To: design team
Subject: Kick-off, lidar robot vacuum with mop

Families with pets want their floors cleaned daily while they are out. We need a household robot that maps rooms with a spinning laser, vacuums, and wipes with a damp cloth. Plan for 100,000 a year. The factory cost should stay under 95 euros without the dock.

Targets:
- It drives under furniture with 115 mm of clearance, and turns on the spot between chair legs 400 mm apart. It weighs 5 kg at most.
- It runs 3 h 45 min at its quietest setting of 20 W, on 14.8 V like our other cordless cleaners.
- It travels at 0.25 m/s or more. Without the mop it crosses door sills 15 mm high with edges bevelled at 30°.
- Suction at full power reaches 10 kPa with the mouth shut. It holds 0.5 l of dust and sweeps right up to skirting boards.
- One filling of water lasts 15 minutes of wiping at 10 ml/min.
- It notices furniture before it pushes with 10 N, from the front or either side. It must not wedge itself under low furniture or fall down stairs.
- Owners clear hair from the vacuum mouth without tools.

It must use our existing dock. The dock's two contacts stand 89 mm apart and press from below, 52 mm in from the robot's front edge, with 24 V and 1 A.

It is used indoors, on hard floors and short carpet, among dust and long hair. It has to meet IEC 60335-2-2, and the laser must be class 1 to IEC 60825-1.

We are a mid-sized appliance maker with our own assembly lines. Our suppliers cover sheet metal, castings, turned and milled parts, plastics, rubber, textiles, springs, electronics, motors and batteries.

**Design reasoning**

**What the floor asks of it**

I size the drive for 5 kg, or 49 N. On a 30° bevel the wheels must push 49 × sin 30° = 25 N together. The run time needs 20 W × 3.75 h = 75 Wh. The 115 mm and 400 mm limits bound the body.

**A round body, with the laser at the back**

| Choice | Alternative | Why it loses |
|---|---|---|
| Round body, 350 mm | Square body | To turn within 400 mm it could be only 283 mm wide. The wheel drives alone span 286 mm. |
| Laser in a rear turret, 112 mm high | Laser behind the bumper | It would see forward only. The turret adds 21 mm to the 91 mm deck and still passes under 115 mm. |
| Turret at the rear | Turret in the middle | It would stand over the bin and tank, which lift out through the top. |
| Eight cells, 14.8 V × 6 Ah = 89 Wh | Four cells | 44 Wh lasts only 2.2 hours. |
| Moulded chassis | 1 mm steel pan | A 340 mm steel disc weighs 0.71 kg, against 0.31 kg for 3 mm of PC-ABS, and still needs posts and seats added. |

The pack lies across the front, 84 mm ahead of centre. I estimate the centre of mass only 9 mm ahead of the axle, still to be weighed. With the pack as far behind the centre it would move back by 0.42/4.6 × 168 = 15 mm, and the robot would sit on its tail. A front caster carries the rest.

**Wheels that follow the floor down**

Once the caster is over a sill, the belly rests on it, because the roller guard clears the floor by only 6 mm. Fixed wheels would hang in the air. Each wheel therefore sits on an arm that drops 30 mm. The arm is also the gearbox, outboard of the tyre.

The arm's tension spring has a rate of 0.48 N/mm and is stretched 30 mm, so it pulls 14 N. Through levers of 39.5 and 55 mm it presses the tyre down with 10 N. This falls to about 6 N at 15 mm of drop and 3 N at the end. A switch reports the full drop.

**Roller, brushes and air**

A 40 mm roller with bristles and soft blades turns in a mouth 162.5 mm wide. Its tray floats about 5 mm. The drive needs 6:1. A single belt stage would put a 61 mm pulley on an axis 19.5 mm above the floor, so I use a 3:1 belt and a 2:1 gear pair. Two side brushes reach 190 mm from the centre line, 15 mm past the rim.

Air passes a slack silicone diaphragm, the bin, a pleated filter and the fan, and leaves through a foam muffler. At 48,000 rpm the rim of the 54 mm impeller runs at 136 m/s. That should give about 12 kPa with the mouth shut. The thin-ring stress is 1,550 × 136² = 29 MPa. Even doubled at the blades' roots, that is under half the strength of glass-filled PBT at room temperature; heat, weld lines and fatigue still have to be worked out.

**Water under a floating cloth**

A pump feeds three outlets 45 mm apart. The mop plate floats 1.7 mm up and down on two foam cushions and slides off to the rear.

**Noticing what it touches**

Two sprung arms push the bumper out with 3 N, and each cuts a light beam at half its 4 mm travel, at about 3.5 N in all. V-shaped slots turn a sideways knock into rearward travel. With friction of 0.3 this takes about 6.5 N. The turret cover also slides 1.5 mm against springs, because furniture between 91 and 112 mm high would catch it first. Four sensors look down for stairs.

**Motors against loads**

| Axis | Needs | Gets |
|---|---|---|
| Wheel | 0.43 N m on the bevel; 82 rpm for 0.3 m/s | 0.6 N m at the 1.35 A limit, through 56.6:1 |
| Roller | 0.05 N m at 1,270 rpm | 0.11 N m at the 2 A limit |
| Side brush | 0.04 N m at 155 rpm | At least 0.1 N m, through 32:1 |
| Laser head | 3 mN m at 330 rpm | About 8 mN m on 5 V, through a 5.3:1 round belt |
| Fan | 9 mN m × 2,513 rad/s = 23 W at half speed, with the mouth open | 55 W motor |

At 0.6 N m the last wheel gear carries 37.5 N on its teeth, about 27 MPa at the root. The wheel hub is sunk over its bronze bush, so the tyre's middle lies only 6 mm from the bush's middle.

The cost aim decides the motors: brushed everywhere except the fan, whose speed needs a brushless one. It also decides moulded gears instead of cut brass, and one pinion shared by wheels and side brushes.

**Materials and processes at 100,000 a year**

| Pieces | Material | Process and what it asks |
|---|---|---|
| Chassis, bottom cover | PC-ABS V0, as they enclose the pack, which stands on the cover's ribs, and the chassis carries the board; plain PC-ABS would be slightly cheaper, but could feed a cell's fire | Injection moulded; posts cored from below |
| Skin, hoods, tray, guard, mop plate, laser head | PC-ABS | Injection moulded; mostly 0.6 to 1° of draft |
| Wheel arms, roller gear case | PA6-GF30 | Injection moulded; stiff bearing seats |
| Gears | Acetal running on PA6, never like on like | Injection moulded |
| Bin, tank, window | PC | Injection moulded |
| Fan | PBT-GF30 | Injection moulded; impeller on a brass bush |
| Tyres, blades, guard lip | TPE | Injection moulded; tyre over its hub |
| Diaphragm, bin flap | Silicone | Moulded |
| Gaskets, cloth | Foam, felt | Die cut; hook tape sewn to the cloth |
| Charging pads | Nickel-plated brass | Progressive die |

Motors, pack, pump, bearings, laser unit, sensors, hinges and filter are bought.

**Leads, assembly and service**

No two sockets along the main board's rear edge are alike, so neighbouring leads can't be swapped. The roller motor's lead hangs in a loop that lets the tray float. Sprung pins carry the dock's current from the pads to the chassis, so the bottom cover comes off without a lead.

Wheel, side brush, fan, laser and roller modules go into the chassis first, then the main board, the top and the bumper. The pack goes in from below, and five screws close the bottom cover. The roller guard opens with two latches. Bin and tank lift out under the lid.

**Check against the brief**

| Target | Verdict |
|---|---|
| 115 mm furniture | Met: 112 mm |
| Turn within 400 mm | Met: the body sweeps 356 mm, as its axle lies 3 mm behind the centre; the soft brushes reach further and bend |
| 5 kg | Not shown: an estimated 4.6 kg, or 4.84 kg with water; to be weighed |
| 3 h 45 min at 20 W, 14.8 V | Open: the pack is enough at 20 W, but the fan alone takes 23 W at half speed, so this setting must run it slower, and its loads must be added up. With cells of 3 Ah, 14.8 × 6 = 89 Wh lasts 4.4 h when new and is enough until the pack has aged to 75/89 = 84 % of that. Cells of 2.6 Ah in the same size cost less, but 77/20 = 3.85 h would leave under 3 % to spare when new, and an aged pack would fall short |
| 0.25 m/s | Met: 0.3 m/s takes 82 × 56.6 = 4,640 of the motor's 6,000 rpm |
| 15 mm sills | To be tested; grip is marginal while the belly rests on the sill, and needs stronger wheel springs if it slips |
| 10 kPa | To be tested; the 12 kPa is an estimate and leaks will lower it. The motor's 11 mN m at full speed must be checked against the impeller's load |
| 0.5 l of dust | To be tested: about 0.51 l in front of the filter, close enough that it must be measured. The bin sets the deck's height: under an 82 mm deck it would hold only about 0.4 l, because the tank shares the bay, and the 9 mm above that add 120 cm² × 0.9 cm = 0.11 l |
| Skirting boards | Met: brushes reach 15 mm past the rim |
| 15 min of wiping | Met: about 0.24 l lasts 24 min |
| Touch under 10 N | Met in front by calculation: 3.5 N. Open at the turret, which gives only rearward and must sense sideways pushes too. To be tested at the bumper's sides, where the 6.5 N holds only for a push in line with the slots |
| No wedging | To be tested |
| Stairs | To be tested; no sensor looks down at the rear, so it may reverse only over floor it has just crossed |
| Hair without tools | Met at the roller; each side brush has one screw |
| Dock | Met in plan: pads at 89 mm centres, 52 mm from the front. They lie 9 mm above the floor, which the dock's contacts must be shown to reach |
| IEC 60335-2-2 | To be tested; grille gaps of 4 mm keep fingers from the fan |
| Class 1 laser | Specified for the bought unit; its report must also cover a stopped head |
| Daily use, short carpet, dust and hair | To be tested, with the brushed motors' life |
| 95 euros | Not costed, and to be priced before release; brushed motors, moulded gears and the shared pinion serve it, while the 3 Ah cells and the V0 cover work against it |

Other weak spots: the caster carries only about 3 N, so the controller limits acceleration to 0.5 m/s². The mop's pull-off force depends on friction, and I expect 9 to 35 N. There is no emergency stop; the main switch, fuses, current limits and drop switches cover faults.

design.py (build123d, millimetres) builds the pieces and their assembly, and ends with product, the parts list, where each made piece names the folder of its shop programs. Part 1 of 4:

FILE: design.py
"""Lidar robot vacuum with mop. The front is -y; left and right are as one faces the front."""

import math
from functools import cache

from build123d import *


# Mouldings and screws
DRAFT, SLIGHT, LAND = 1, 0.6, 2.9  # the usual and the least draft, and the depth of a seat that has none
WALL, THIN, CASE_WALL, PAN_WALL, BOX_WALL, BOX_FLOOR, BOX_LID = 3, 2, 1.6, 3.4, 2.6, 3.4, 2.5
SCREW, SCREW_PILOT, SCREW_HOLE = 2.9, 2.3, 3.3
SMALL_SCREW, SMALL_PILOT, SMALL_HOLE = 2.2, 1.75, 2.5
SIDES = (-1, 1)

# Outside
RIM_R, TOP_Z, LID_R, LID_T = 175, 91, 161, 2.7
DECK_Z, DECK_TOP, DECK_R = 84.6, 88, 154
SHELL_Y, SHELL_Z, SHELL_R = 14, 23, 174.2  # where the rear wall begins, and its lower edge
SEAM_Y, SEAM = -85, 0.4
BUMPER_END, BUMPER_Z, BUMPER_INSIDE, BUMPER_TRAVEL = 4, 25.3, 169.3, 4
WINDOW_Z, WINDOW_TOP, WINDOW_SEAT, WINDOW_END = 34, 65.5, 171, -8
STRIP_NOTCH_R, STRIP_NOTCHES = 168.3, ((10.5, 23.5), (44, 50), (59, 72))
STRIP_Z, STRIP_SCREW_R, STRIP_SCREW_ANGLES = 22.6, 171.3, (0, -26, 26, -54, 54, -74, 74, -86, 86)
TAB_X, TAB_Y, TAB_POST, BUMPER_SWAY = 80, -131, 6, 2.5
WALL_SENSOR_Y, IR_Z, IR_R, IR_ANGLES = -29, 50, 162.6, (-9, 0, 9, -80)
LOUVRE_Z, LOUVRE_PITCH, LOUVRES, LOUVRE_END = 31.5, 3.4, 8, 142
TURRET_Y, TURRET_D, TURRET_TOP, TURRET_SEAM, TURRET_SLIT, FIELD_W, HEAD_HOLE = 118, 94, 112, 109.7, 100, 101.2, 69
POST_X, POST_Y0, POST_Y1, POST_W = 31.5, 19.3, 23.5, 2.8  # the centres of a post's ends
TURRET_TRAVEL, SLIDER_Z, SLIDER_R, TURRET_SPRING_X, TURRET_SPRING_Y, TURRET_SENSOR_Y = 1.5, 85.8, 38, 12, 156, 157
FIELD_SCREWS = [(x, TURRET_Y + y) for x in (-33, 33) for y in (-32, 32)]
PANEL_SCREWS = [(-98, -97), (98, -97), (0, -138)]
CUP_Z = 81  # the seat of a cover's boss in the deck
HINGE_Y, HINGE_Z, HINGE_D, LID_SWING = 151, 87.4, 5, 95
FIXED_LEAF_X, LID_LEAF_X, LEAF_W, LEAF_T, LEAF_END, LEAF_SEAT, LID_BOSS_Z = 44.5, 57, 10, 2, 73.6, 86, 83.6
HINGE_SCREWS, LID_SCREWS = [(FIXED_LEAF_X, 78), (FIXED_LEAF_X, 136)], [(LID_LEAF_X, 78), (LID_LEAF_X, 128)]
LID_FOOT, MAGNET_D, MAGNET_T = (112, -70), 5, 1.5
DISH_L, DISH_W, DISH_Z, KEY_L, KEY_W, KEY_TOP, KEY_TRAVEL, KEY_PLAY = 81, 12, 89.3, 31, 7, 91.6, 0.25, 0.4
KEY_BOARD_Z, KEY_SOCKET_Y, KEY_SCREWS = 79.1, SEAM_Y + 13.5, [(-37, SEAM_Y - 9), (37, SEAM_Y - 9)]

# Underside
PAN_Z, PAN_FLAT_R, PAN_R, PAN_EDGE_Z, PAN_FRONT_R = 10, 128, 170, 22.3, 166
STEP_X, STEP_Y, STEP_Z = 110, 46, 20
EAR_X, EAR_Y, EAR_L, RAIL_X, RAIL_END, RAIL_Z = 123, 65, 8, 113.3, 95, 17
BRUSH_X, BRUSH_Y, BRUSH_REACH, BRUSH_ANGLE, BRUSH_Z, BRUSH_DISH_Z = 106, -98, 84, 11, 12.6, 17.8
BRUSH_RING, DRAIN = 31, (-79, -89)
CASTER_Y, CASTER_WELL, CASTER_TRAIL, CASTER_D, CASTER_STEM_TOP = -128.5, 47, 8, 20, 40
PAD_X, PAD_Y, PAD_L, PAD_W, PAD_T, PAD_Z, PAD_TAB, PAD_TAB_H, PAD_FACE = 44.5, -123, 20, 16, 0.4, 9, 4, 7, 17.6
CLIFF_R, CLIFF_ANGLES = 159, (-67, -17, 17, 67)
CLIFF_PEG, CONTACT, CONTACT_SEAT = (4.5, -157.5), (41, -118.5), 21
OUTLETS, GALLERY_TOP = [(x, 83) for x in (-45, 0, 45)], 16
PAN_SCREWS, STEP_SCREWS, PAN_BOSS_Z = [(-73, -112), (73, -112), (0, 96)], [(-124, 58), (124, 58)], 19.5
GUARD_X0, GUARD_X1, GUARD_Y0, GUARD_Y1, GUARD_Z = -100, 102, -57.3, 3, 6
MOUTH_X0, MOUTH_X1, MOUTH_W, BAR_XS, LATCH_XS, LATCH_Y = -87.5, 75, 30.5, (-34, 21), (-46, 33), -4
SKID_XS = (-94, 81.5)
HOOK_XS, LATCH_ROOT, LATCH_SWING = (-62, 50), -13.3, 4.5
MOP_Y, MOP_Z, CLOTH_T = 56, 3.1, 3
TAPES, MOP_FLOAT, MOP_CUSHION = [(-85, 105), (85, 105), (0, 135)], 1.7, (46, 102)

# Chassis and what it carries
FLOOR_Z, FLOOR_TOP, FLOOR_FRONT_R, FLOOR_REAR_R = 25.5, 28.5, 165, 169.7
FRONT_WALL_TOP, REAR_RIM_TOP = 70, 73
SHELL_POSTS, POST_TOP = [(s * x, y) for s in SIDES for x, y in ((54, -116), (138, 66), (112, 102))], 75
BAY_X, BAY_Y0, BAY_Y1, BAY_Z, SHELF_Y, SHELF_Z, BIN_X = 96, -7, 68, 21.5, -56, 52, 30
PORT_X0, PORT_X1, PORT_Y0, PORT_Y1, PORT_Z, CUFF, FOLD = -48, 18, -38, -20, 44.9, 2.5, 9
AIR_X0, AIR_X1, AIR_TOP, GRILLE_GAPS = -83, -49, 40, 6
BIN_TOP, BIN_RIM, BIN_Y1, FILTER_X0, FILTER_X1, FILTER_Y, FILTER_T = 85.5, 84.5, 62.3, -92, 22, 51.1, 9
BIN_HINGE, BIN_SWING, KNUCKLE_R, BIN_CATCH_Z, BIN_LATCH_SWING, FLAP_SWING, BIN_MAGNET = (65.6, BIN_TOP), 100, 2.4, 70.5, 5.5, 40, (-92, 31)
VALVE, FILLER = (64, 52), (78, 12)
PACK_Y, PACK_L, CELL_D, PACK_Z, PACK_ROOF, PACK_LEAD = -84, 134, 18.6, 13.7, 55.3, (-86, -68.7)
BOARD_Z, BOARD_T = 60, 1.6
BOARD_OUTLINE = [(-62, -76), (-62, -109), (-46, -109), (-46, -148), (46, -148), (46, -109), (62, -109), (62, -76)]
BOARD_REAR_SCREWS, BOARD_FRONT_SCREWS = [(-46, -92), (46, -92)], [(-22, -130), (24, -120)]
FEELER_X, FEELER_Y, FEELER_Z, FEELER_H, FEELER_TIP, FEELER_SPRING_X, FEELER_SPRING, FLAG_X = 14, -146, 36, 8, 52, 34, 18, 47
FAN, FAN_Z, FAN_ROOF, IMPELLER_D, FAN_EYE, FAN_BLADES = (-66, 106), 41, 58, 54, 22, 9
IMPELLER_TOP, BLADE_H, SHROUD_T, IMPELLER_BUSH_L = 53.8, 4.4, 1.5, 7
TONGUE_R, TONGUE_ANGLE, VOLUTE_R, SNOUT = 29, 35, 39, 36
EXHAUST_X, EXHAUST_TOP, MUFFLER_Y = 33.5, 61.5, 160.4
FAN_SCREWS, FAN_POST_TOP, FAN_MOTOR_L = [(-101, 82), (-34.5, 79), (-46, 153)], 47, 13
PUMP, SPEAKER, SPIGOT = (71, 92), (78, 127), (-8, 83)
LOOM_HOLES, TUBE_HOLE, LANE_X = [(34.3, -152), (138.8, -71.5)], (40, 98), 102.6

# Drive wheels: places are (y, z), widths are along x
AXLE, TYRE_D, TYRE_X, TYRE_W, TREAD, TREAD_BLOCKS, HUB_D = (3, 35), 70, 109.5, 16, 1.8, 24, 61
WELL_X0, WELL_X1, WELL_X2, WELL_Y0, WELL_Y1, WELL_Y2 = 108, 131, 144, -41.5, 24, 43
PIVOT, ARM_SWING, PIVOT_D, PIVOT_X, PIVOT_L = (-52, 31), 32, 4, 119, 30
ARM_X0, ARM_X1, WHEEL_MOTOR, WHEEL_MOTOR_X = 126.2, 141.4, (-46, 53), 136.2
WHEEL_STAGES = ((0.5, 12, 64), (0.6, 14, 52), (0.8, 14, 40))  # module, pinion, wheel
LAYER_X, OUTPUT_W, PINION_W, PINION_BORE, PIN_SEAT = (138.2, 133.8, 128.2), 4.9, 3.2, 1.96, 1.98
PIN_END, PIN_ROOM, FIRST_PIN_L, SECOND_PIN_L, HUB_SINK = 0.3, 0.5, 14, 20, 1.4  # the gears' pins are pressed home, and their covers leave room for the longest
BOSS_PIN_END, SIDE_PIN_L, COUNTER_PIN_L = 2.2, 16, 18
ARM_SCREWS = [(-16, 24.2), (-31.3, 61.6), (13.6, 54.6)]
HOOK, SPRING_X, SPRING_END, EYE_R, EYE_T, EYE_HOLE, FENDER_TOP = (-49, 70.5), 135, 37, 3.2, 2.4, 2.2, 57.5
HOOD_Y0, HOOD_TOP, STOP_Z, DROP_SWITCH = -62, 75, 38, (126, -68.5, 44.1)
SWITCH_SCREW = (DROP_SWITCH[0] + 2.5, DROP_SWITCH[1] - 5.3)
HOOD_SCREWS = [(112, -71), (151.8, -8), (151.8, 32)]

# Side brush drives, along the line from the brush to the motor
SIDE_STAGES, SIDE_ANGLE, SIDE_TOP, SIDE_GEAR_W = ((0.5, 12, 64), (0.5, 9, 54)), 38, 40, 5.4
SIDE_EARS = [(-20.5, 0), (53.5, 0)]

# Roller and its floating tray: places are (y, z)
ROLLER, ROLLER_D, CORE_D, CHAMBER_R = (-36, 19.5), 40, 22, 20.7  # the bristles' tips bend 0.5 on the floor
TRAY_Z, TRAY_TOP, TRAY_PIVOT, TRAY_SWING, TRAY_ARMS = 13.5, 16, (9, 16), 6.5, (-70, 58)
ROLLER_STAGE, BELT_PITCH, BELT_TEETH, PULLEY_TEETH, BELT_C, BELT_W, BELT_X = (0.6, 13, 26), 2, 63, (16, 48), 29.2, 4, 91.5
CASE_X0, CASE_X1 = 77, 95
CASE_SCREWS, CASE_MOUNTS = [(-51, 21.5), (-27, 55), (-20, 13.8)], [(-24, 41.5), (-53.5, 37)]

# Lidar, about the turret's axis
LIDAR_Z, LIDAR_MOTOR_X, LIDAR_BELT_Z, LIDAR_PULLEYS, CORD_D = 73, 50, 79.3, (11, 58), 1.5
LIDAR_BEARING_Z, ROTOR_TOP, HEAD_D, HEAD_TOP, BEAM_Z = 76, 85.3, 64, 105, 95.5
LIDAR_SCREWS, HEAD_SCREWS = [(-26, -32), (26, -32), (-16, 38), (16, 38)], [(-18, -12), (18, -12)]

# Sockets on the main board: ways, middle of the mouth, and the direction in which the plug leaves. No two along the rear edge are alike, so their leads can't be swapped
SOCKETS = {
    "J1": (6, (-43, -76), 90), "J2": (6, (-24, -76), 90), "J3": (7, (-8, -76), 90), "J4": (9, (13, -76), 90), "J5": (4, (29, -76), 90), "J6": (2, (40, -76), 90),
    "J7": (10, (-62, -88), 180), "J8": (10, (62, -88), 0), "J9": (2, (-62, -103), 180), "J10": (2, (62, -103), 0),
    "J11": (8, (-46, -136), 180), "J12": (8, (46, -136), 0), "J13": (6, (0, -148), -90)}
JST_PH, JST_XH = (2, 7.6, 4.8), (2.5, 11.5, 6.1)  # pitch, length and height; the battery's J1 is an XH
WAYS_NAMED = {2: "Two", 4: "Four", 6: "Six", 7: "Seven", 8: "Eight", 9: "Nine", 10: "Ten"}


def polar(r, angle, about=(0, 0)):
    return about[0] + r * math.cos(math.radians(angle)), about[1] + r * math.sin(math.radians(angle))


def bearing_of(a, b):
    return math.degrees(math.atan2(b[1] - a[1], b[0] - a[0]))


def centres(stage):
    return stage[0] * (stage[1] + stage[2]) / 2


def apex(a, ra, b, rb):
    """The point ra from a and rb from b, left of the line from a to b."""
    span = math.dist(a, b)
    return polar(ra, bearing_of(a, b) + math.degrees(math.acos((ra * ra + span * span - rb * rb) / (2 * ra * span))), a)


def swung(point, angle, about):
    return polar(math.dist(point, about), bearing_of(about, point) + angle, about)


def both(x, y):
    return [(-x, y), (x, y)]


def both_sides(points):
    return [p for x, y in points for p in both(x, y)]


FIRST_PIN = polar(centres(WHEEL_STAGES[0]), -42, WHEEL_MOTOR)
SECOND_PIN = apex(FIRST_PIN, centres(WHEEL_STAGES[1]), AXLE, centres(WHEEL_STAGES[2]))
SIDE_PIN, SIDE_MOTOR = (centres(SIDE_STAGES[1]), 0), (centres(SIDE_STAGES[1]) + centres(SIDE_STAGES[0]), 0)
COUNTER_PIN = polar(centres(ROLLER_STAGE), 65, ROLLER)
ROLLER_MOTOR = polar(BELT_C, 122, COUNTER_PIN)
STRIP_SCREWS = [polar(STRIP_SCREW_R, a - 90) for a in STRIP_SCREW_ANGLES]
SIDE_SCREWS = [(s * x, y) for s in SIDES for x, y in (polar(ear[0], 180 + SIDE_ANGLE, (BRUSH_X, BRUSH_Y)) for ear in SIDE_EARS)]
ADD, CUT, KEEP = Mode.ADD, Mode.SUBTRACT, Mode.INTERSECT


# Sketches

def rect(x0, x1, y0, y1, r=0):
    with BuildSketch() as sketch:
        with Locations(((x0 + x1) / 2, (y0 + y1) / 2)):
            Rectangle(abs(x1 - x0), abs(y1 - y0))
        if r:
            fillet(sketch.vertices(), r)
    return sketch.face()


def panel(at, length, width, r=0):
    return rect(at[0] - length / 2, at[0] + length / 2, at[1] - width / 2, at[1] + width / 2, r)


def disc(at, d):
    return Face(Wire.make_circle(d / 2, Plane(origin=(*at, 0))))


def outline(*points, r=0):
    """A closed outline. A pair of points in the list is an arc through the first to the second."""
    here, edges = points[0], []
    for step in [*points[1:], points[0]]:
        if isinstance(step[0], tuple):
            edges.append(Edge.make_three_point_arc(here, *step))
        elif math.dist(here, step) > 1e-6:
            edges.append(Edge.make_line(here, step))
        here = step[1] if isinstance(step[0], tuple) else step
    with BuildSketch() as sketch:
        add(Face(Wire(edges)))
        if r:
            fillet(sketch.vertices(), r)
    return sketch.face()


def wrap(*circles, grow=0):
    """The outline of a band drawn tight round circles (centre, radius), listed anticlockwise."""
    circles = [(c, r + grow) for c, r in circles]
    runs = [bearing_of(a, b) - math.degrees(math.acos((ra - rb) / math.dist(a, b))) for (a, ra), (b, rb) in zip(circles, circles[1:] + circles[:1])]
    points = []
    for (c, r), come, go in zip(circles, runs[-1:] + runs, runs):
        points += [polar(r, come, c), (polar(r, come + (go - come) % 360 / 2, c), polar(r, go, c))]
    return outline(*points)


def slot(a, b, width):
    return wrap((a, width / 2), (b, width / 2))


def sector(r0, r1, a0, a1, about=(0, 0)):
    mid = (a0 + a1) / 2
    return outline(polar(r0, a0, about), polar(r1, a0, about), (polar(r1, mid, about), polar(r1, a1, about)), polar(r0, a1, about), (polar(r0, mid, about), polar(r0, a0, about)))


def spun(face, angle, at=(0, 0)):
    return face.moved(Location((*at, 0), (0, 0, angle)))


def pair(face):
    return [face, face.mirror(Plane.YZ)]


def gear_outline(module, teeth, shift):
    """Involute teeth of 20 degrees with 0.15 module of backlash in the pair; one tooth points along +x."""
    pitch, pressure = module * teeth / 2, math.radians(20)
    base, tip, root = pitch * math.cos(pressure), pitch + module * (0.95 + shift), pitch - module * (1.25 - shift)
    involute = lambda a: math.tan(a) - a
    half = lambda r: math.degrees((math.pi / 2 + 2 * shift * math.tan(pressure) - 0.075) / teeth + involute(pressure) - involute(math.acos(min(base / r, 1))))
    low = max(root, base)
    mid, points = (low + tip) / 2, []
    for k in range(teeth):
        a = 360 * k / teeth
        points += [polar(root, a - half(low))] + [polar(low, a - half(low))] * (low > root)
        points += [(polar(mid, a - half(mid)), polar(tip, a - half(tip))), polar(tip, a + half(tip)), (polar(mid, a + half(mid)), polar(low, a + half(low)))]
        points += [polar(root, a + half(low))] * (low > root)
    return outline(*points)


def pulley_outline(teeth):
    """A GT2 pulley; one groove lies along +x."""
    r = teeth * BELT_PITCH / (2 * math.pi) - 0.3
    half, points = math.degrees(0.72 / r), []
    for k in range(teeth):
        a = 360 * k / teeth
        points += [polar(r, a - half), (polar(r - 0.74, a), polar(r, a + half))]
    return outline(*points)


# Features

def drafted(face, base, to, angle=DRAFT):
    """The sketch laid at height base and extruded to the other height, narrowing by the draft angle."""
    way = math.copysign(1, to - base)
    solid = Solid.extrude(face.moved(Pos(0, 0, base)), (0, 0, to - base))
    sides = [f for f in solid.faces() if abs(f.normal_at().Z) < 0.5]
    return solid.draft(sides, Plane((0, 0, base), z_dir=(0, 0, way)), angle) if angle else solid


def revolved(*profile, at=(0, 0)):
    """A profile of (radius, height) turned about an upright axis; its seam lies askew, clear of other features."""
    return Solid.revolve(Plane.XZ * outline(*profile), 360, Axis.Z).moved(Location((*at, 0), (0, 0, 97)))


def along_x(face, x0, x1):
    """A sketch in (y, z) extruded along x."""
    return Solid.extrude(Plane.YZ.offset(x0) * face, (x1 - x0, 0, 0))


def along_y(face, y0, y1, angle=0):
    """A sketch in (x, z) extruded along y."""
    return Plane.XZ * drafted(face, -y0, -y1, angle)


def pad(faces, base, to, angle=DRAFT, mode=ADD):
    add([drafted(f, base, to, angle) for f in (faces if isinstance(faces, list) else faces.faces())], mode=mode)


def pocket(faces, mouth, floor, angle=DRAFT):
    pad(faces, mouth, floor, angle, CUT)


def boss(points, d, base, to, angle=DRAFT):
    pad([disc(p, d) for p in points], base, to, angle)


def hole(points, d, mouth, floor, angle=0):
    pad([disc(p, d) for p in points], mouth, floor, angle, CUT)


def seat(points, d, mouth, floor, land=None):
    """A bore with a lead-in chamfer. If a land is given, only that much of it, at the floor, is without draft."""
    way = math.copysign(1, floor - mouth)
    ease = 0 if land is None else (abs(floor - mouth) - land) * math.tan(math.radians(SLIGHT))
    steps = [(d / 2 + ease + 0.35, mouth), (d / 2 + ease, mouth + 0.35 * way)] + [(d / 2, floor - way * (land or 0))] * bool(land) + [(d / 2, floor)]
    add([revolved((0, mouth), *steps, (0, floor), at=p) for p in points], mode=CUT)


def pilot(points, d, mouth, floor):
    """A drafted hole with a lead-in chamfer."""
    seat(points, d - 2 * abs(floor - mouth) * math.tan(math.radians(SLIGHT)), mouth, floor, 0)


def flatted(d):
    """A motor's shaft; its flat faces +x."""
    return disc((0, 0), d) & rect(-d, d / 2 - 0.3, -d, d)


def shaft_bore(d, mouth, floor):
    lead = mouth + math.copysign(0.5, floor - mouth)
    pocket(flatted(d), mouth, floor, 0)
    add(revolved((0, mouth), (d / 2 + 0.2, mouth), (d / 2 - 0.4, lead), (0, lead)), mode=CUT)


def mirrored(part, about):
    with BuildPart() as other:
        add(part)
        mirror(about=about, mode=Mode.REPLACE)
    return other.part


# The skin

GROOVE_Z = 86.3
CREST = [(172.8, 86.5), (169.9, TOP_Z), (168.7, TOP_Z), ((165.6, 87.7), (160, GROOVE_Z))]  # the rim and the groove inside it
REAR_WALL = [(169, 85), (170.6, SHELL_Z), (SHELL_R, SHELL_Z)]
SHELL_CEILING = [(0, DECK_Z), (161, DECK_Z), (168.2, 87.3)]
BUMPER_CEILING = [(161, DECK_Z), (166.8, 86.8), (BUMPER_INSIDE - 0.82, 85), (BUMPER_INSIDE, BUMPER_Z)]


def louvres(x0, x1, depth):
    """The grooves of the rear wall between two x."""
    band, grooves = drafted(rect(x0, x1, 60, RIM_R + 5), SHELL_Z, DECK_Z, 0), []
    for k in range(LOUVRES):
        z = LOUVRE_Z + k * LOUVRE_PITCH
        floor = SHELL_R - (z - SHELL_Z) / 45 - depth
        grooves += (revolved((floor, z - 0.6), (RIM_R, z - 1.1), (RIM_R, z + 1.1), (floor, z + 0.6)) & band).solids()
    return grooves


def bay_outline(grow=0):
    """The bay for bin and tank, seen from above."""
    x, y0, y1 = BAY_X + grow, BAY_Y0 - grow, BAY_Y1 + grow
    return outline((-x, SHELF_Y - grow), (BIN_X + grow, SHELF_Y - grow), (BIN_X + grow, y0), (x, y0), (x, y1), (-x, y1), r=4)


def field_outline(grow=0):
    r = FIELD_W / 2 + grow
    return outline((r, TURRET_Y), (r, RIM_R + 5), (-r, RIM_R + 5), (-r, TURRET_Y), ((0, TURRET_Y - r), (r, TURRET_Y)))


def dish_outline(grow=0):
    x = (DISH_L - DISH_W) / 2
    return slot((-x, SEAM_Y), (x, SEAM_Y), DISH_W + 2 * grow)


def leaf_outline(x, end, grow=0):
    return rect(x - LEAF_W / 2 - grow, x + LEAF_W / 2 + grow, LEAF_END - grow, end + grow, 1)


def barrel_rooms():
    return [along_x(disc((HINGE_Y, HINGE_Z), HINGE_D + 0.2), s * 39, s * 58.5) for s in SIDES]


def make_top_shell():
    edge = FIELD_W / 2 + SEAM
    with BuildPart() as shell:
        add(revolved(*REAR_WALL, *CREST, (155.5, GROOVE_Z), (153, DECK_TOP), (0, DECK_TOP), *SHELL_CEILING))
        pocket(rect(-180, 180, -180, SHELL_Y + 0.4) - disc((0, 0), 2 * DECK_R), TOP_Z, 20, SLIGHT)  # the bumper's half
        pocket(rect(-edge, edge, 120, 180) - disc((0, 0), 2 * 157), TOP_Z, 20, SLIGHT)  # the turret base's place
        add(louvres(FIELD_W / 2 + 4, LOUVRE_END, 0.9) + louvres(-LOUVRE_END, -FIELD_W / 2 - 4, 0.9), mode=CUT)
        boss(SHELL_POSTS, 6.6, DECK_Z + 1, POST_TOP)
        pilot(SHELL_POSTS, SCREW_PILOT, POST_TOP, DECK_Z)
        boss(FIELD_SCREWS + PANEL_SCREWS, 10, DECK_Z + 1, CUP_Z - THIN)
        hole(FIELD_SCREWS + PANEL_SCREWS, 6.2, DECK_TOP, CUP_Z, DRAFT)
        hole(FIELD_SCREWS + PANEL_SCREWS, SMALL_HOLE, CUP_Z, CUP_Z - THIN)
        pad(pair(rect(38.4, 64.3, LEAF_END - 0.8, HINGE_Y - 1)), DECK_Z + 0.5, LEAF_SEAT - THIN, 0)  # beds for the hinges' leaves
        pad(pair(rect(38.4, 64.3, HINGE_Y - 10.6, HINGE_Y - 8.2)), LEAF_SEAT - THIN, CUP_Z - 1)
        pocket([face for x in (FIXED_LEAF_X, LID_LEAF_X) for face in pair(leaf_outline(x, HINGE_Y - 3, 0.3))], TOP_Z, LEAF_SEAT, SLIGHT)
        pocket(pair(rect(39.1, 59, HINGE_Y - 7.9, HINGE_Y + 4.9)), TOP_Z, 70, SLIGHT)
        hole(both_sides(HINGE_SCREWS), 2.3, LEAF_SEAT, LEAF_SEAT - THIN)
        hole(both_sides(LID_SCREWS), 8.4, LEAF_SEAT, LEAF_SEAT - THIN)
        pocket(slider_outline(0.25, TURRET_TRAVEL), DECK_TOP, SLIDER_Z, 0)  # the turret's slider runs in it
        head_room = disc((0, TURRET_Y), HEAD_HOLE) + rect(-TURRET_SPRING_X - 4.5, TURRET_SPRING_X + 4.5, TURRET_Y, RIM_R)
        pocket([bay_outline(0.9), *head_room.faces(), rect(-43, 43, SEAM_Y - 14, KEY_SOCKET_Y + 9, 3)], DECK_TOP, DECK_Z)
        hole(both(*LID_FOOT), MAGNET_D + 0.1, DECK_TOP, DECK_TOP - MAGNET_T - 0.1)
    return shell.part


def top_disc():
    return revolved((0, TOP_Z - LID_T), (LID_R - 0.6, TOP_Z - LID_T), (LID_R, TOP_Z - 1.2), (LID_R - 0.4, TOP_Z), (0, TOP_Z))


def make_lid():
    with BuildPart() as lid:
        add(top_disc())
        pocket([rect(-180, 180, -180, SEAM_Y + SEAM / 2), dish_outline(1 + SEAM), field_outline(0.7)], 70, 100, 0)
        pocket(field_outline(1.4), TOP_Z, TOP_Z - 0.8, 45)
        add(barrel_rooms(), mode=CUT)
        boss(both_sides(LID_SCREWS), 4.8, TOP_Z - 2, LID_BOSS_Z)
        pilot(both_sides(LID_SCREWS), SMALL_PILOT, LID_BOSS_Z, TOP_Z - 1.4)
        boss(both(*LID_FOOT), MAGNET_D + 4, TOP_Z - 2, DECK_TOP)  # feet on the deck, whose magnets keep the lid down
        hole(both(*LID_FOOT), MAGNET_D + 0.1, DECK_TOP, DECK_TOP + MAGNET_T + 0.1)
    return lid.part


def key_outline(grow=0):
    x, r = KEY_L - KEY_W / 2, KEY_W / 2 + grow
    return outline((0.2, -r), (x, -r), ((x + r, 0), (x, r)), (0.2, r))


def make_front_panel():
    with BuildPart() as front:
        add(top_disc())
        pocket(rect(-180, 180, SEAM_Y - SEAM / 2, 180), 70, 100, 0)
        pad(dish_outline(1), TOP_Z - LID_T, TOP_Z, 0)
        pad(dish_outline(1), TOP_Z - LID_T, DISH_Z - THIN, 25)
        pocket(dish_outline(), TOP_Z, DISH_Z, 45)
        pocket(slot((KEY_W / 2 - KEY_L, SEAM_Y), (KEY_L - KEY_W / 2, SEAM_Y), KEY_W + 0.5), 70, 100, 0)
        boss(PANEL_SCREWS, 5.4, TOP_Z - 2, CUP_Z)
        pilot(PANEL_SCREWS, SMALL_PILOT, CUP_Z, DECK_TOP)
        boss(KEY_SCREWS, 5, TOP_Z - 2, KEY_BOARD_Z + BOARD_T)
        pilot(KEY_SCREWS, SMALL_PILOT, KEY_BOARD_Z + BOARD_T, DECK_TOP)
    return front.part


def make_key():
    under = DISH_Z - THIN - KEY_PLAY
    with BuildPart() as key:
        pad(key_outline(), under, KEY_TOP)
        fillet(key.faces().sort_by(Axis.Z)[-1].edges(), 0.8)
        pad(key_outline(1.2), under - 1.2, under, 0)  # the flange under the dish
        pocket([rect(2, 12.5, -1.9, 1.9, 1), rect(18.5, 28.5, -1.9, 1.9, 1)], under - 1.2, KEY_TOP - CASE_WALL)
        boss([(KEY_L / 2, 0)], 3.4, under - 0.5, KEY_BOARD_Z + BOARD_T + 4.3)
    return key.part


def make_turret_base():
    with BuildPart() as base:
        add(revolved(*REAR_WALL, *CREST[:2], (0, TOP_Z), (0, DECK_TOP), (167.6, DECK_TOP)))
        pad(field_outline(), TOP_Z, 20, SLIGHT, KEEP)
        add(louvres(-FIELD_W / 2 - 1, FIELD_W / 2 + 1, 0.9), mode=CUT)
        vents = [(s * a, s * b) for s in SIDES for a, b in ((1.5, EXHAUST_X - 2.8), (EXHAUST_X + 1, 45))]  # the fan's exhaust, and beside it the inside's airing
        add([vent for ends in vents for vent in louvres(*ends, 4.2)], mode=CUT)
        add(barrel_rooms(), mode=CUT)
        hole([(0, TURRET_Y)], HEAD_HOLE, 70, 100)
        hole(both(*HINGE_SCREWS[1]), 3, DECK_TOP, DECK_TOP + 0.6)  # room for the screws' tips
        pocket(turret_posts(POST_W + 0.2, 0.19, TURRET_TRAVEL - 0.19), DECK_TOP, TOP_Z, 0)  # the posts' slots, whose ends stop the turret
        spring_end = TURRET_SPRING_Y + TURRET_SPRING["fitted_length"]
        pad(pair(rect(TURRET_SPRING_X - 3.5, TURRET_SPRING_X + 3.5, spring_end - 3.5, 170)), DECK_TOP + 1, SLIDER_Z - 2.4, SLIGHT)  # the springs' seats
        pocket(pair(rect(TURRET_SPRING_X - 2.3, TURRET_SPRING_X + 2.3, spring_end - 5, spring_end + 0.03)), SLIDER_Z - 2.4, DECK_TOP, SLIGHT)
        boss(FIELD_SCREWS, 5.4, DECK_TOP + 1, CUP_Z)
        pilot(FIELD_SCREWS, SMALL_PILOT, CUP_Z, DECK_TOP)
    return base.part


def turret_posts(width, front=0, rear=0):
    """Blades that stand edge-on to the front; front and rear shift their ends rearward."""
    ends = [(-POST_Y1, -POST_Y0), (POST_Y0, POST_Y1)]
    return [slot((s * POST_X, TURRET_Y + y0 + front), (s * POST_X, TURRET_Y + y1 + rear), width) for s in SIDES for y0, y1 in ends]


def slider_outline(grow=0, travel=0):
    """The ring under the turret base that ties the posts together, drawn out by its travel"""
    d = 2 * (SLIDER_R + grow)
    ring = slot((0, TURRET_Y), (0, TURRET_Y + travel), d) if travel else disc((0, TURRET_Y), d)
    return (ring + turret_posts(5.4 + 2 * grow, 0, travel)).clean().faces()[0]


def make_turret_slider():
    top, y = SLIDER_Z + THIN, TURRET_SPRING_Y
    with BuildPart() as slider:
        pad(slider_outline(), SLIDER_Z, top, 0)
        for to in (top, SLIDER_Z - 2.2):
            pad(pair(rect(TURRET_SPRING_X - 2.4, TURRET_SPRING_X + 2.4, y - 2.6, y)), SLIDER_Z, to, 0)
        add([along_y(disc((s * TURRET_SPRING_X, SLIDER_Z), 2.8), y - 1, y + 4) for s in SIDES])  # the springs' pegs
        pad(rect(-0.8, 0.8, TURRET_Y + HEAD_HOLE / 2 + 0.2, TURRET_SENSOR_Y - TURRET_TRAVEL / 2), top, SLIDER_Z - 6, SLIGHT)  # the flag cuts the beam at half the travel
        hole([(0, TURRET_Y)], HEAD_HOLE, SLIDER_Z, top)
        pocket(turret_posts(2.05), SLIDER_Z, top, 0)
    return slider.part


def make_turret_frame():
    r = TURRET_D / 2
    with BuildPart() as frame:
        add(revolved((HEAD_HOLE / 2, TURRET_SLIT), (r - 0.8, TURRET_SLIT), (r - 0.2, TURRET_SLIT + 0.6), (r, TURRET_SEAM - 0.3), (r - 0.3, TURRET_SEAM), (r - THIN, TURRET_SEAM),
                     (r - THIN, TURRET_SEAM - 2.8), (r - THIN - 0.15, TURRET_SLIT + THIN), (HEAD_HOLE / 2, TURRET_SLIT + THIN), at=(0, TURRET_Y)))
        pad(turret_posts(POST_W), TURRET_SLIT, SLIDER_Z + THIN, SLIGHT)
        pad(turret_posts(2), SLIDER_Z + THIN, SLIDER_Z + 0.1, 0)  # tenons that are welded into the slider
    return frame.part


def make_turret_cap():
    r, spigot = TURRET_D / 2, TURRET_D / 2 - THIN - 0.03
    with BuildPart() as cap:
        add(revolved((0, TURRET_TOP), (r - 1.2, TURRET_TOP), ((r - 0.35, TURRET_TOP - 0.35), (r, TURRET_TOP - 1.2)), (r, TURRET_SEAM + 0.3), (r - 0.3, TURRET_SEAM), (spigot, TURRET_SEAM), (spigot, TURRET_SEAM - 2.2),
                     (spigot - 0.35, TURRET_SEAM - 2.8), (spigot - 1.3, TURRET_SEAM - 2.8), (spigot - 1.4, TURRET_SEAM), (0, TURRET_SEAM), at=(0, TURRET_Y)))
    return cap.part


def window_band(grow=0):
    """The black window's place in the bumper."""
    ring = revolved((WINDOW_SEAT, WINDOW_Z + 0.2 - grow), (178, WINDOW_Z - 0.4 - grow), (178, WINDOW_TOP + 0.4 + grow), (WINDOW_SEAT - 0.4, WINDOW_TOP - 0.2 + grow))
    return ring & drafted(rect(-180, 180, -180, WINDOW_END + grow), 0, 90, 0)


def sensor_ports():
    """The openings behind the window."""
    return [along_y(panel((0, IR_Z), 70, 14, 3), -172, -155, 1), along_y(rect(-175, -162, IR_Z - 13, IR_Z + 13), -66, WINDOW_END - 4, 1)]


def make_bumper():
    ends = [a - 90 for a in sorted(STRIP_SCREW_ANGLES)]
    with BuildPart() as bumper:
        add(revolved((RIM_R, BUMPER_Z), (RIM_R - 0.15, WINDOW_Z - 1.6), (173.9, WINDOW_Z), (173.2, WINDOW_TOP), *CREST, (158.5, GROOVE_Z), (158.5, DECK_Z), *BUMPER_CEILING))
        pocket(rect(-180, 180, BUMPER_END - 0.6, 180), TOP_Z, 20, SLIGHT)
        add(window_band(0.1), mode=CUT)
        add(sensor_ports(), mode=CUT)
        pocket([sector(171.2, 173.1, a + 1.1, b - 1.1) for a, b in zip(ends, ends[1:])], BUMPER_Z, WINDOW_Z - 3.2)  # the lip is cored out
        pilot(STRIP_SCREWS, SMALL_PILOT, BUMPER_Z, WINDOW_Z - 1.8)
    return bumper.part


def wall_sensor_port():
    return along_x(panel((WALL_SENSOR_Y, IR_Z), 26, 23, 10), -200, -160)


def make_window():
    low, high, r = WINDOW_Z + 0.2, WINDOW_TOP - 0.2, WINDOW_SEAT + 0.04
    with BuildPart() as window:
        add(revolved((r, low), (r + 2.2, low), (r + 1.8, high), (r - 0.4, high)))
        pocket(rect(-180, 180, WINDOW_END, 180), 0, 90, 0)
        add(wall_sensor_port(), mode=CUT)
    return window.part


def make_bumper_strip():
    with BuildPart() as strip:
        add(revolved((PAN_FRONT_R + 0.3, STRIP_Z), (RIM_R - 0.8, STRIP_Z), (RIM_R - 0.1, BUMPER_Z - 1.6), (RIM_R - 0.1, BUMPER_Z), (PAN_FRONT_R + 0.3, BUMPER_Z)))
        pocket(rect(-180, 180, BUMPER_END, 180), 0, 90, 0)
        pocket([face for a, b in STRIP_NOTCHES for face in pair(sector(PAN_FRONT_R - 1, STRIP_NOTCH_R, a - 90, b - 90))], STRIP_Z, BUMPER_Z, 0)  # at the cliff sensors and the brushes
        pad(pair(slot((TAB_X, -148), (TAB_X, TAB_Y - 1.5), 19) & disc((0, 0), 2 * 168)), STRIP_Z, BUMPER_Z, 0)
        pad(pair(sector(158.5, 168, -8, -1.5)), STRIP_Z, BUMPER_Z, 0)  # tongues between the chassis and the bottom cover carry the ends
        # a knock from the side runs the tabs' slots along their posts at 45 degrees, and so pushes the bumper back on its arms
        corners = [(-BUMPER_SWAY, BUMPER_TRAVEL + 0.15), (BUMPER_SWAY, BUMPER_TRAVEL + 0.15), (BUMPER_SWAY, BUMPER_SWAY), (0, 0), (-BUMPER_SWAY, BUMPER_SWAY)]
        pocket(pair(wrap(*[((TAB_X + x, TAB_Y - 0.15 - y), TAB_POST / 2 + 0.15) for x, y in corners])), STRIP_Z, BUMPER_Z, 0)
        hole(STRIP_SCREWS, 4.6, STRIP_Z, STRIP_Z + 1.6)
        hole(STRIP_SCREWS, SMALL_HOLE, STRIP_Z, BUMPER_Z)
    return strip.part


@cache
def pan_body(lift=0):
    """All that lies above the underside, raised by lift."""
    rise, r = PAN_EDGE_Z - PAN_Z, PAN_R + 2
    curve = lambda x: (x, PAN_Z + lift + rise * ((x - PAN_FLAT_R) / (PAN_R - PAN_FLAT_R)) ** 2)
    with BuildPart() as pan:
        add(revolved((0, PAN_Z + lift), curve(PAN_FLAT_R), (curve(150), curve(r)), (r, 40), (0, 40)))
        z = BRUSH_DISH_Z + lift
        add([revolved((0, 0), (45, 0), (45, z - 10.5), (25, z - 0.9), ((23, z - 0.22), (21, z)), (0, z), at=p) for p in both(BRUSH_X, BRUSH_Y)], mode=CUT)
        step = outline((STEP_X - lift, STEP_Y - lift), (180, STEP_Y - lift), (180, 180), (60, 180), (78 - lift, 152), ((101 - lift, 123), (STEP_X - lift, 88)))
        pocket(pair(step), PAN_Z - 1, STEP_Z + lift, 2)
    return pan.part


def cliff_outline(angle, grow=0):
    face = outline((-14 - grow, -5 - grow), (14 + grow, -5 - grow), ((11.7 + grow, 2.5 + grow), (5, 5.5 + grow)), (-5, 5.5 + grow), ((-11.7 - grow, 2.5 + grow), (-14 - grow, -5 - grow)))
    return spun(face, angle, polar(CLIFF_R, angle - 90))


def ear_windows():
    """Above the ears, where the mould reaches through the step."""
    return [drafted(face, 30, PAN_Z + WALL) for face in pair(rect(STEP_X - 0.6, EAR_X + 0.8, EAR_Y - 0.8, EAR_Y + EAR_L + 0.8))]


def tray_cradles(grow=0):
    return [panel((x + s * 7.5, TRAY_PIVOT[0]), 4 + grow, 10 + grow) for x in TRAY_ARMS for s in SIDES]


def tray_pivot_bore():
    return [along_x(disc(TRAY_PIVOT, 4.9), x - 11, x + 11) for x in TRAY_ARMS]


def gallery(grow=0):
    return slot(OUTLETS[0], OUTLETS[-1], 4 + 2 * grow)


PAN_RIBS = [((20, 104), (20, 156)), ((56, 112), (56, 146)), ((0, 112), (96, 112)), ((96, 75), (96, 112)), ((0, 136), (56, 136))]
BAY_RIBS = [((0, 20), (102, 20)), ((0, 36), (102, 36)), ((16, 20), (16, 70)), ((48, 20), (48, 70)), ((86, 20), (86, 70))]


def arm_reliefs():
    """Room for the dropped wheel arms"""
    return [along_x(disc(swung(FIRST_PIN, -ARM_SWING, PIVOT), 39.2), s * (ARM_X0 - 0.6), s * (WELL_X2 - 0.3)) for s in SIDES]

def make_bottom_cover():
    inner = PAN_Z + PAN_WALL
    with BuildPart() as cover:
        add(pan_body())
        add(revolved((0, 0), (PAN_R, 0), (PAN_R, PAN_EDGE_Z), (PAN_R - 0.1, FLOOR_Z), (0, FLOOR_Z)), mode=KEEP)
        add(pan_body(PAN_WALL) & drafted(disc((0, 0), 2 * (PAN_R - WALL)), FLOOR_Z + 1, 0), mode=CUT)
        pocket(rect(-180, 180, -180, SHELL_Y), PAN_EDGE_Z, 40, 0)
        pocket(rect(-180, 180, -180, SHELL_Y) - disc((0, 0), 2 * PAN_FRONT_R), 0, 40, 0)
        add([drafted(face, PAD_Z + 7, PAN_Z - 0.15, 35) - pan_body(1) for face in pair(panel((PAD_X, PAD_Y - 1.5), 39, 35, 7.5))])  # the charging pads' seats
        pad(pair(panel((PAD_X, PAD_Y), PAD_L + 6, PAD_W + 6, 2.5)), PAN_Z, PAD_Z + PAD_T, 30)
        pocket([panel((x + s * (PAD_L - PAD_T) / 2, PAD_Y), 1.3, PAD_TAB + 0.8) for x, _ in both(PAD_X, PAD_Y) for s in SIDES], PAD_Z, 20, SLIGHT)
        add(drafted(disc((0, CASTER_Y), CASTER_WELL + 4.6), PAN_Z, PAN_EDGE_Z) & pan_body(1))
        hole([(0, CASTER_Y)], CASTER_WELL, PAN_Z - 1, FLOOR_Z, DRAFT)
        hole(both(BRUSH_X, BRUSH_Y), BRUSH_RING + 2, PAN_Z, BRUSH_DISH_Z + 0.8, DRAFT)
        pad(pair(disc((BRUSH_X, BRUSH_Y), BRUSH_RING) - disc((BRUSH_X, BRUSH_Y), BRUSH_RING - 3)), BRUSH_DISH_Z + 0.8, BRUSH_DISH_Z - 1, 0)  # the rings keep hair from the shafts
        hole([DRAIN], 4.5, PAN_Z, BRUSH_DISH_Z - 0.4, DRAFT)
        hole([DRAIN], 2, PAN_Z, FLOOR_Z, DRAFT)
        hole(both(BRUSH_X, BRUSH_Y), 12.5, PAN_Z, FLOOR_Z)
        hole(both(*CONTACT), 4.6, inner + 1, PAD_Z, DRAFT)  # the spring contacts reach the pads
        pocket([cliff_outline(a) for a in CLIFF_ANGLES], PAN_Z, 30, SLIGHT)
        well = outline((WELL_X0, WELL_Y0), (WELL_X2, WELL_Y0), (WELL_X2, WELL_Y1), (WELL_X1, WELL_Y1), (WELL_X1, WELL_Y2), (WELL_X0, WELL_Y2), r=1.5)
        pocket([*pair(well), rect(GUARD_X0 - 0.8, GUARD_X1 + 0.8, GUARD_Y0 - 0.7, GUARD_Y1 + 1.2, 1.5)], PAN_Z, 30, SLIGHT)
        add(arm_reliefs(), mode=CUT)
        pocket(panel((0, 31), 100, 50, 3), PAN_Z, PAN_Z + 0.3, 0)  # the field for the rating label
        pad(pair(rect(STEP_X - 1, EAR_X, EAR_Y, EAR_Y + EAR_L, 0.8)), PAN_Z, PAN_Z + WALL, 0)  # the ears that carry the mop
        add(ear_windows(), mode=CUT)
        pad(pair(rect(STEP_X - 3, RAIL_X, EAR_Y + EAR_L + 1.5, RAIL_END, 1)), STEP_Z + 1, RAIL_Z)  # rails that lead the mop's hooks to the ears
        pocket(pair(rect(STEP_X - 6, RAIL_X - PAN_WALL, EAR_Y + EAR_L + 4.5, RAIL_END - 3)), STEP_Z + PAN_WALL + 1, RAIL_Z + PAN_WALL)
        add([drafted(disc(p, 10.5), PAN_Z, PAN_BOSS_Z) & pan_body(1) for p in PAN_SCREWS])
        hole(PAN_SCREWS, 6.8, PAN_Z, PAN_BOSS_Z - THIN, DRAFT)
        hole(PAN_SCREWS, SCREW_HOLE, PAN_Z, 30)
        hole(STEP_SCREWS, SCREW_HOLE, STEP_Z, 30, DRAFT)
        pad(gallery(1.6), inner - 1, GALLERY_TOP)  # the water gallery
        pocket(gallery(), GALLERY_TOP, inner)
        hole(OUTLETS, 4.5, PAN_Z, PAN_Z + 0.6)
        hole(OUTLETS, 1.3, PAN_Z, 30)
        add([drafted(face, PAN_Z + 1, FLOOR_Z - 0.3) & pan_body(1) for ends in PAN_RIBS for face in pair(slot(*ends, 2.6))])
        pad([face for ends in BAY_RIBS for face in pair(slot(*ends, 2.4))], inner - 1, BAY_Z - WALL - 0.3)
        pad([panel((x, PACK_Y), 1.8, 34) for x in (-50, -17, 17, 50)], inner - 1, PACK_Z)  # ribs under the battery
        pad(pair(slot((16, PACK_Y - 20.8), (62, PACK_Y - 20.8), 2.6)) + pair(slot((69, PACK_Y - 16), (69, PACK_Y), 2.6)), inner - 1, FLOOR_Z - 0.3)  # the battery's fence
        pad([panel((x, GUARD_Y0 - 2.6), 12, 2.2) for x in (-50, 40)], inner - 1, TRAY_Z)  # the tray's rest
        pad(tray_cradles(), inner - 1, TRAY_PIVOT[1])
        add(tray_pivot_bore(), mode=CUT)
    return cover.part


def mop_outline(grow=0):
    r, (x, y) = 173.5 + grow, (51, 166 + grow)
    corner = polar(r, 26)
    with BuildSketch() as sketch:
        add(outline((-146 - grow, MOP_Y - grow), (146 + grow, MOP_Y - grow), (147.5 + grow, 65), corner, (polar(r, 50), (x, y)), (36, 158 + grow), (-36, 158 + grow), (-x, y),
                    (polar(r, 130), (-corner[0], corner[1])), (-147.5 - grow, 65)))
        fillet(sketch.vertices().filter_by_position(Axis.Y, 70, RIM_R), 12 + grow)
    return sketch.face()


CLIP_ROOT, CLIP_X, CLIP_T, CLIP_BARB, CLIP_SWING = 52, EAR_X + 0.3, 1.6, 1, 4
CLIP_END, CLIP_Z, CLIP_TOP = EAR_Y + 0.6, PAN_Z - MOP_FLOAT, PAN_Z + WALL + MOP_FLOAT  # a clip covers its ear over the whole float


def hook_rooms():
    """Under the hooks and the clips, where the mould reaches through the plate."""
    hooks = [drafted(face, MOP_Z, PAN_Z + WALL + MOP_FLOAT) for face in pair(rect(113.5, EAR_X + 0.6, EAR_Y + 0.8, EAR_Y + EAR_L + 0.17))]
    return hooks + [drafted(face, MOP_Z, CLIP_Z) for face in pair(rect(EAR_X - 1.2, CLIP_X + CLIP_T + 1.2, CLIP_ROOT - 0.15, EAR_Y + 1.2))]


def make_mop_plate():
    top, x, crest = MOP_Z + WALL, CLIP_X, CLIP_END - CLIP_BARB
    clip = outline((x, CLIP_ROOT - 1), (x + CLIP_T, CLIP_ROOT - 1), (x + CLIP_T, CLIP_END), (x, CLIP_END), (x - CLIP_BARB, crest), (x - CLIP_BARB, crest - 0.5), (x, EAR_Y - 3.5))
    with BuildPart() as plate:
        pad([mop_outline(), rect(-27, 27, 150, RIM_R, 3), *pair(rect(120, 146, 48, 60, 1.5))], MOP_Z, top, 0)
        pad(pair(rect(114, EAR_X + 3.2, EAR_Y + 1.3, EAR_Y + EAR_L + 2.8)), top, PAN_Z + WALL + MOP_FLOAT + THIN)  # hooks over the ears
        pad(pair(rect(x - 0.2, x + 5, CLIP_ROOT - 3.6, CLIP_ROOT)), top, CLIP_TOP)
        add(hook_rooms(), mode=CUT)
        pad(pair(clip), CLIP_Z, CLIP_TOP, SLIGHT)  # clips that snap in ahead of the ears, and let go when the grip is pulled
        pad(rect(-25, 25, RIM_R - 4, RIM_R - 1, 1), top, SHELL_Z - 3)  # the grip
        pad([panel((x, 100), 1.6, 40) for x in (-70, -22, 22, 70)], top, PAN_Z - MOP_FLOAT)  # runners under the pan
        hole(OUTLETS, 8, MOP_Z, top)
        hole([(0, 165)], 9, MOP_Z, MOP_Z + 1.2, 15)
        pocket([panel(p, 50.6, 16.6, 1) for p in TAPES], MOP_Z, MOP_Z + 1, 0)
    return plate.part


def make_mop_cloth():
    with BuildPart() as cloth:
        pad(mop_outline(-0.8), 0, CLOTH_T, 0)
    return cloth.part


def make_mop_cushion():
    """Soft foam between the plate and the pan."""
    with BuildPart() as foam:
        pad(panel((0, 0), 36, 20, 2), 0, 5.5, 0)
    return foam.part


def make_charging_pad():
    r, h = PAD_T, PAD_TAB_H
    with BuildPart() as contact:
        pad(panel((0, 0), PAD_FACE, PAD_W, 1), 0, PAD_T, 0)
        x = PAD_L / 2
        bend = outline((0, 0), (x - 2 * r, 0), (polar(2 * r, -45, (x - 2 * r, 2 * r)), (x, 2 * r)), (x, h), (x - r, h), (x - r, 2 * r), (polar(r, -45, (x - 2 * r, 2 * r)), (x - 2 * r, r)), (0, r))
        add([along_y(face, -PAD_TAB / 2, PAD_TAB / 2) for face in pair(bend)])  # tabs that are glued into the cover
    return contact.part


def tuft_body():
    """One bundle of bristles along +x from the brush's middle."""
    strands, edge = 8, []
    for k in range(strands):
        spread = lambda f: (2 * (k + f) / strands - 1)
        edge += [(BRUSH_REACH - 0.6 * (k % 2), 8.5 * spread(0.14)), (BRUSH_REACH - 0.6 * (k % 2), 8.5 * spread(0.86))] + [(58, 3.1 * spread(1))] * (k < strands - 1)
    plan = outline((22, -1.5), (36, -1.6), ((60, -3.4), edge[0]), *edge[1:], ((60, 3.4), (36, 1.6)), (22, 1.5))
    z = BRUSH_Z
    side = outline((22, z - 0.6), (28.5, z - 0.6), (39, 8), ((62, 2.6), (BRUSH_REACH + 1, 0.1)), (BRUSH_REACH + 1, 2.2), ((62, 4.2), (39.3, 9.3)), (28.8, z + 0.6), (22, z + 0.6))
    return drafted(plan, 0, 20, 0) & along_y(side, -12, 12)


def make_bristle_tuft():
    with BuildPart() as tuft:
        add(tuft_body())
    return tuft.part


def make_side_brush():
    z, top = BRUSH_Z, BRUSH_DISH_Z - 0.3
    with BuildPart() as brush:
        add(revolved((0, z - 2.2), (10.5, z - 2.2), ((12.2, z - 1.5), (13, z)), (12.85, top), (11.2, top), (11, z + 0.4), (5.2, z + 0.4), (5, top), (0, top)))
        pad([spun(outline((11.5, -3.4), (17, -2.2), (24, -2.2), (24.5, -2.9), (28, -2.9), (28, 2.9), (24.5, 2.9), (24, 2.2), (17, 2.2), (11.5, 3.4)), a) for a in (0, 120, 240)], z - 1.6, z + 1.6, 0)
        add([tuft_body().rotate(Axis.Z, a) for a in (0, 120, 240)], mode=CUT)
        pocket(panel((0, 0), 5, 5, 0.6), top, z + 1, SLIGHT)  # the square drive
        hole([(0, 0)], 6.4, z - 2.2, z - 0.8)
        hole([(0, 0)], SMALL_HOLE, 0, top)
    return brush.part


def make_caster_fork():
    top, z, throat = FLOOR_Z - 0.8, CASTER_D / 2, 1.06
    with BuildPart() as fork:
        add(revolved((0, 8), (13, 8), ((18.7, 13.9), (21.5, top - THIN)), (21.5, top), (19.5, top), (19.4, top - THIN), ((16.9, 14.8), (12.3, 10)), (0, 10)))
        add(drafted(panel((0, CASTER_TRAIL), 26.4, 27.4, 3), 8, top) & revolved((0, 8), (13, 8), ((18.7, 13.9), (21.5, top - THIN)), (21.5, top), (0, top)))
        crest = revolved((12.6, 8.6), (13.9, 8.1), ((19.2, 13.7), (21.9, top - THIN)), (20.5, top - THIN), ((17.8, 14.4), (12.6, 8.6)))
        add([crest & drafted(rect(x - 0.7, x + 0.7, -25, -8), top, 7) for x in (-9, 0, 9)])  # ribs up its front
        pocket(pair(rect(10.3, 20, -10, 14) & disc((0, 0), 34)), top, 14.5)
        pocket(panel((0, CASTER_TRAIL + 3), 16, 28.5, 2), 7, top - WALL)
        add(along_x(disc((CASTER_TRAIL, z), 2.46) + outline((CASTER_TRAIL - 1.5, 7), (CASTER_TRAIL + 1.5, 7), (CASTER_TRAIL + throat, z - 0.6), (CASTER_TRAIL - throat, z - 0.6)), -11.1, 11.1), mode=CUT)  # the pin clicks past a throat
        boss([(0, 0)], 9, top, FLOOR_Z)  # the thrust face
        boss([(0, 0)], 5.8, FLOOR_Z, CASTER_STEM_TOP + 0.3, SLIGHT)
        pilot([(0, 0)], SCREW_PILOT, CASTER_STEM_TOP + 0.3, FLOOR_Z + 3)
        hole([(0, 0)], 2.8, top - WALL, FLOOR_Z + 1.2, DRAFT)
    return fork.part


def make_caster_roller():
    r, w = CASTER_D / 2, 7.5
    with BuildPart() as roller:
        add(revolved((1.4, -w), (3.2, -w), (3.4, -1), (7.2, -1), (7.3, -w + 0.5), (r - 1.5, -w + 0.5), ((r, 0), (r - 1.5, w - 0.5)), (7.3, w - 0.5), (7.2, 1), (3.4, 1), (3.2, w), (1.4, w)))
    return roller.part


# The chassis

def hollow_posts(points, d, top, floor):
    """Posts that are cored out from below, up to a floor of that thickness."""
    boss(points, d, FLOOR_TOP - 1, top, 0.8)
    hole(points, d - 3.8, FLOOR_Z, top - floor, 0.8)


def arm_opening():
    return outline((WELL_X0, -40), (ARM_X0 - 0.5, -40), (ARM_X0 - 0.5, -74), (133.5, -74), (133.5, -62), (WELL_X2 - 0.5, -62), (WELL_X2 - 0.5, WELL_Y2 - 0.5), (WELL_X0, WELL_Y2 - 0.5))


def air_duct(grow=0):
    r = (AIR_X1 - AIR_X0) / 2 + grow
    return outline((FAN[0] - r, BAY_Y1 - 1), (FAN[0] + r, BAY_Y1 - 1), (FAN[0] + r, FAN[1]), ((FAN[0], FAN[1] + r), (FAN[0] - r, FAN[1])))


def port_outline(grow=0):
    return rect(PORT_X0 - grow, PORT_X1 + grow, PORT_Y0 - grow, PORT_Y1 + grow, 4 + grow)


def lidar_points(points):
    return [(x, TURRET_Y + y) for x, y in points]


STIFFENERS = [((99, 62), (133.5, 65.5)), ((142.5, 67), (152, 70)), ((115, 105), (122, 113)), ((135, 70), (115, 98)), ((4, -125), (20, -106)), ((71, -75.5), (103, -78))]
ROLLER_WELL_Y0, ROLLER_WELL_Y1 = PACK_Y + 21.7, BAY_Y0 - 2.6
SENSOR_SCREWS = both(FLAG_X, FEELER_Y + 21.6)
PUMP_SCREWS = [(PUMP[0], PUMP[1] + s * 15) for s in SIDES]


def roller_well():
    return drafted(rect(-97.5, 99.5, ROLLER_WELL_Y0, ROLLER_WELL_Y1, 1.5), BAY_Z - WALL, SHELF_Z - THIN, 0.7)


def pivot_bore(side):
    """The seats of a wheel arm's pin, its way in through the wall, and the hole by which it is pushed out."""
    r, end = PIVOT_D / 2 + 0.04, PIVOT_X + PIVOT_L
    bore = revolved((0, PIVOT_X - 3), (1.3, PIVOT_X - 3), (1.3, PIVOT_X - 0.2), (r, PIVOT_X - 0.2), (r, end - 0.5), (r + 0.4, end), (r + 0.4, 200), (0, 200))
    return on_axis(side, PIVOT, 0) * bore


def cliff_pegs():
    return [swung(p, a, (0, 0)) for a in CLIFF_ANGLES for p in both(*CLIFF_PEG)]
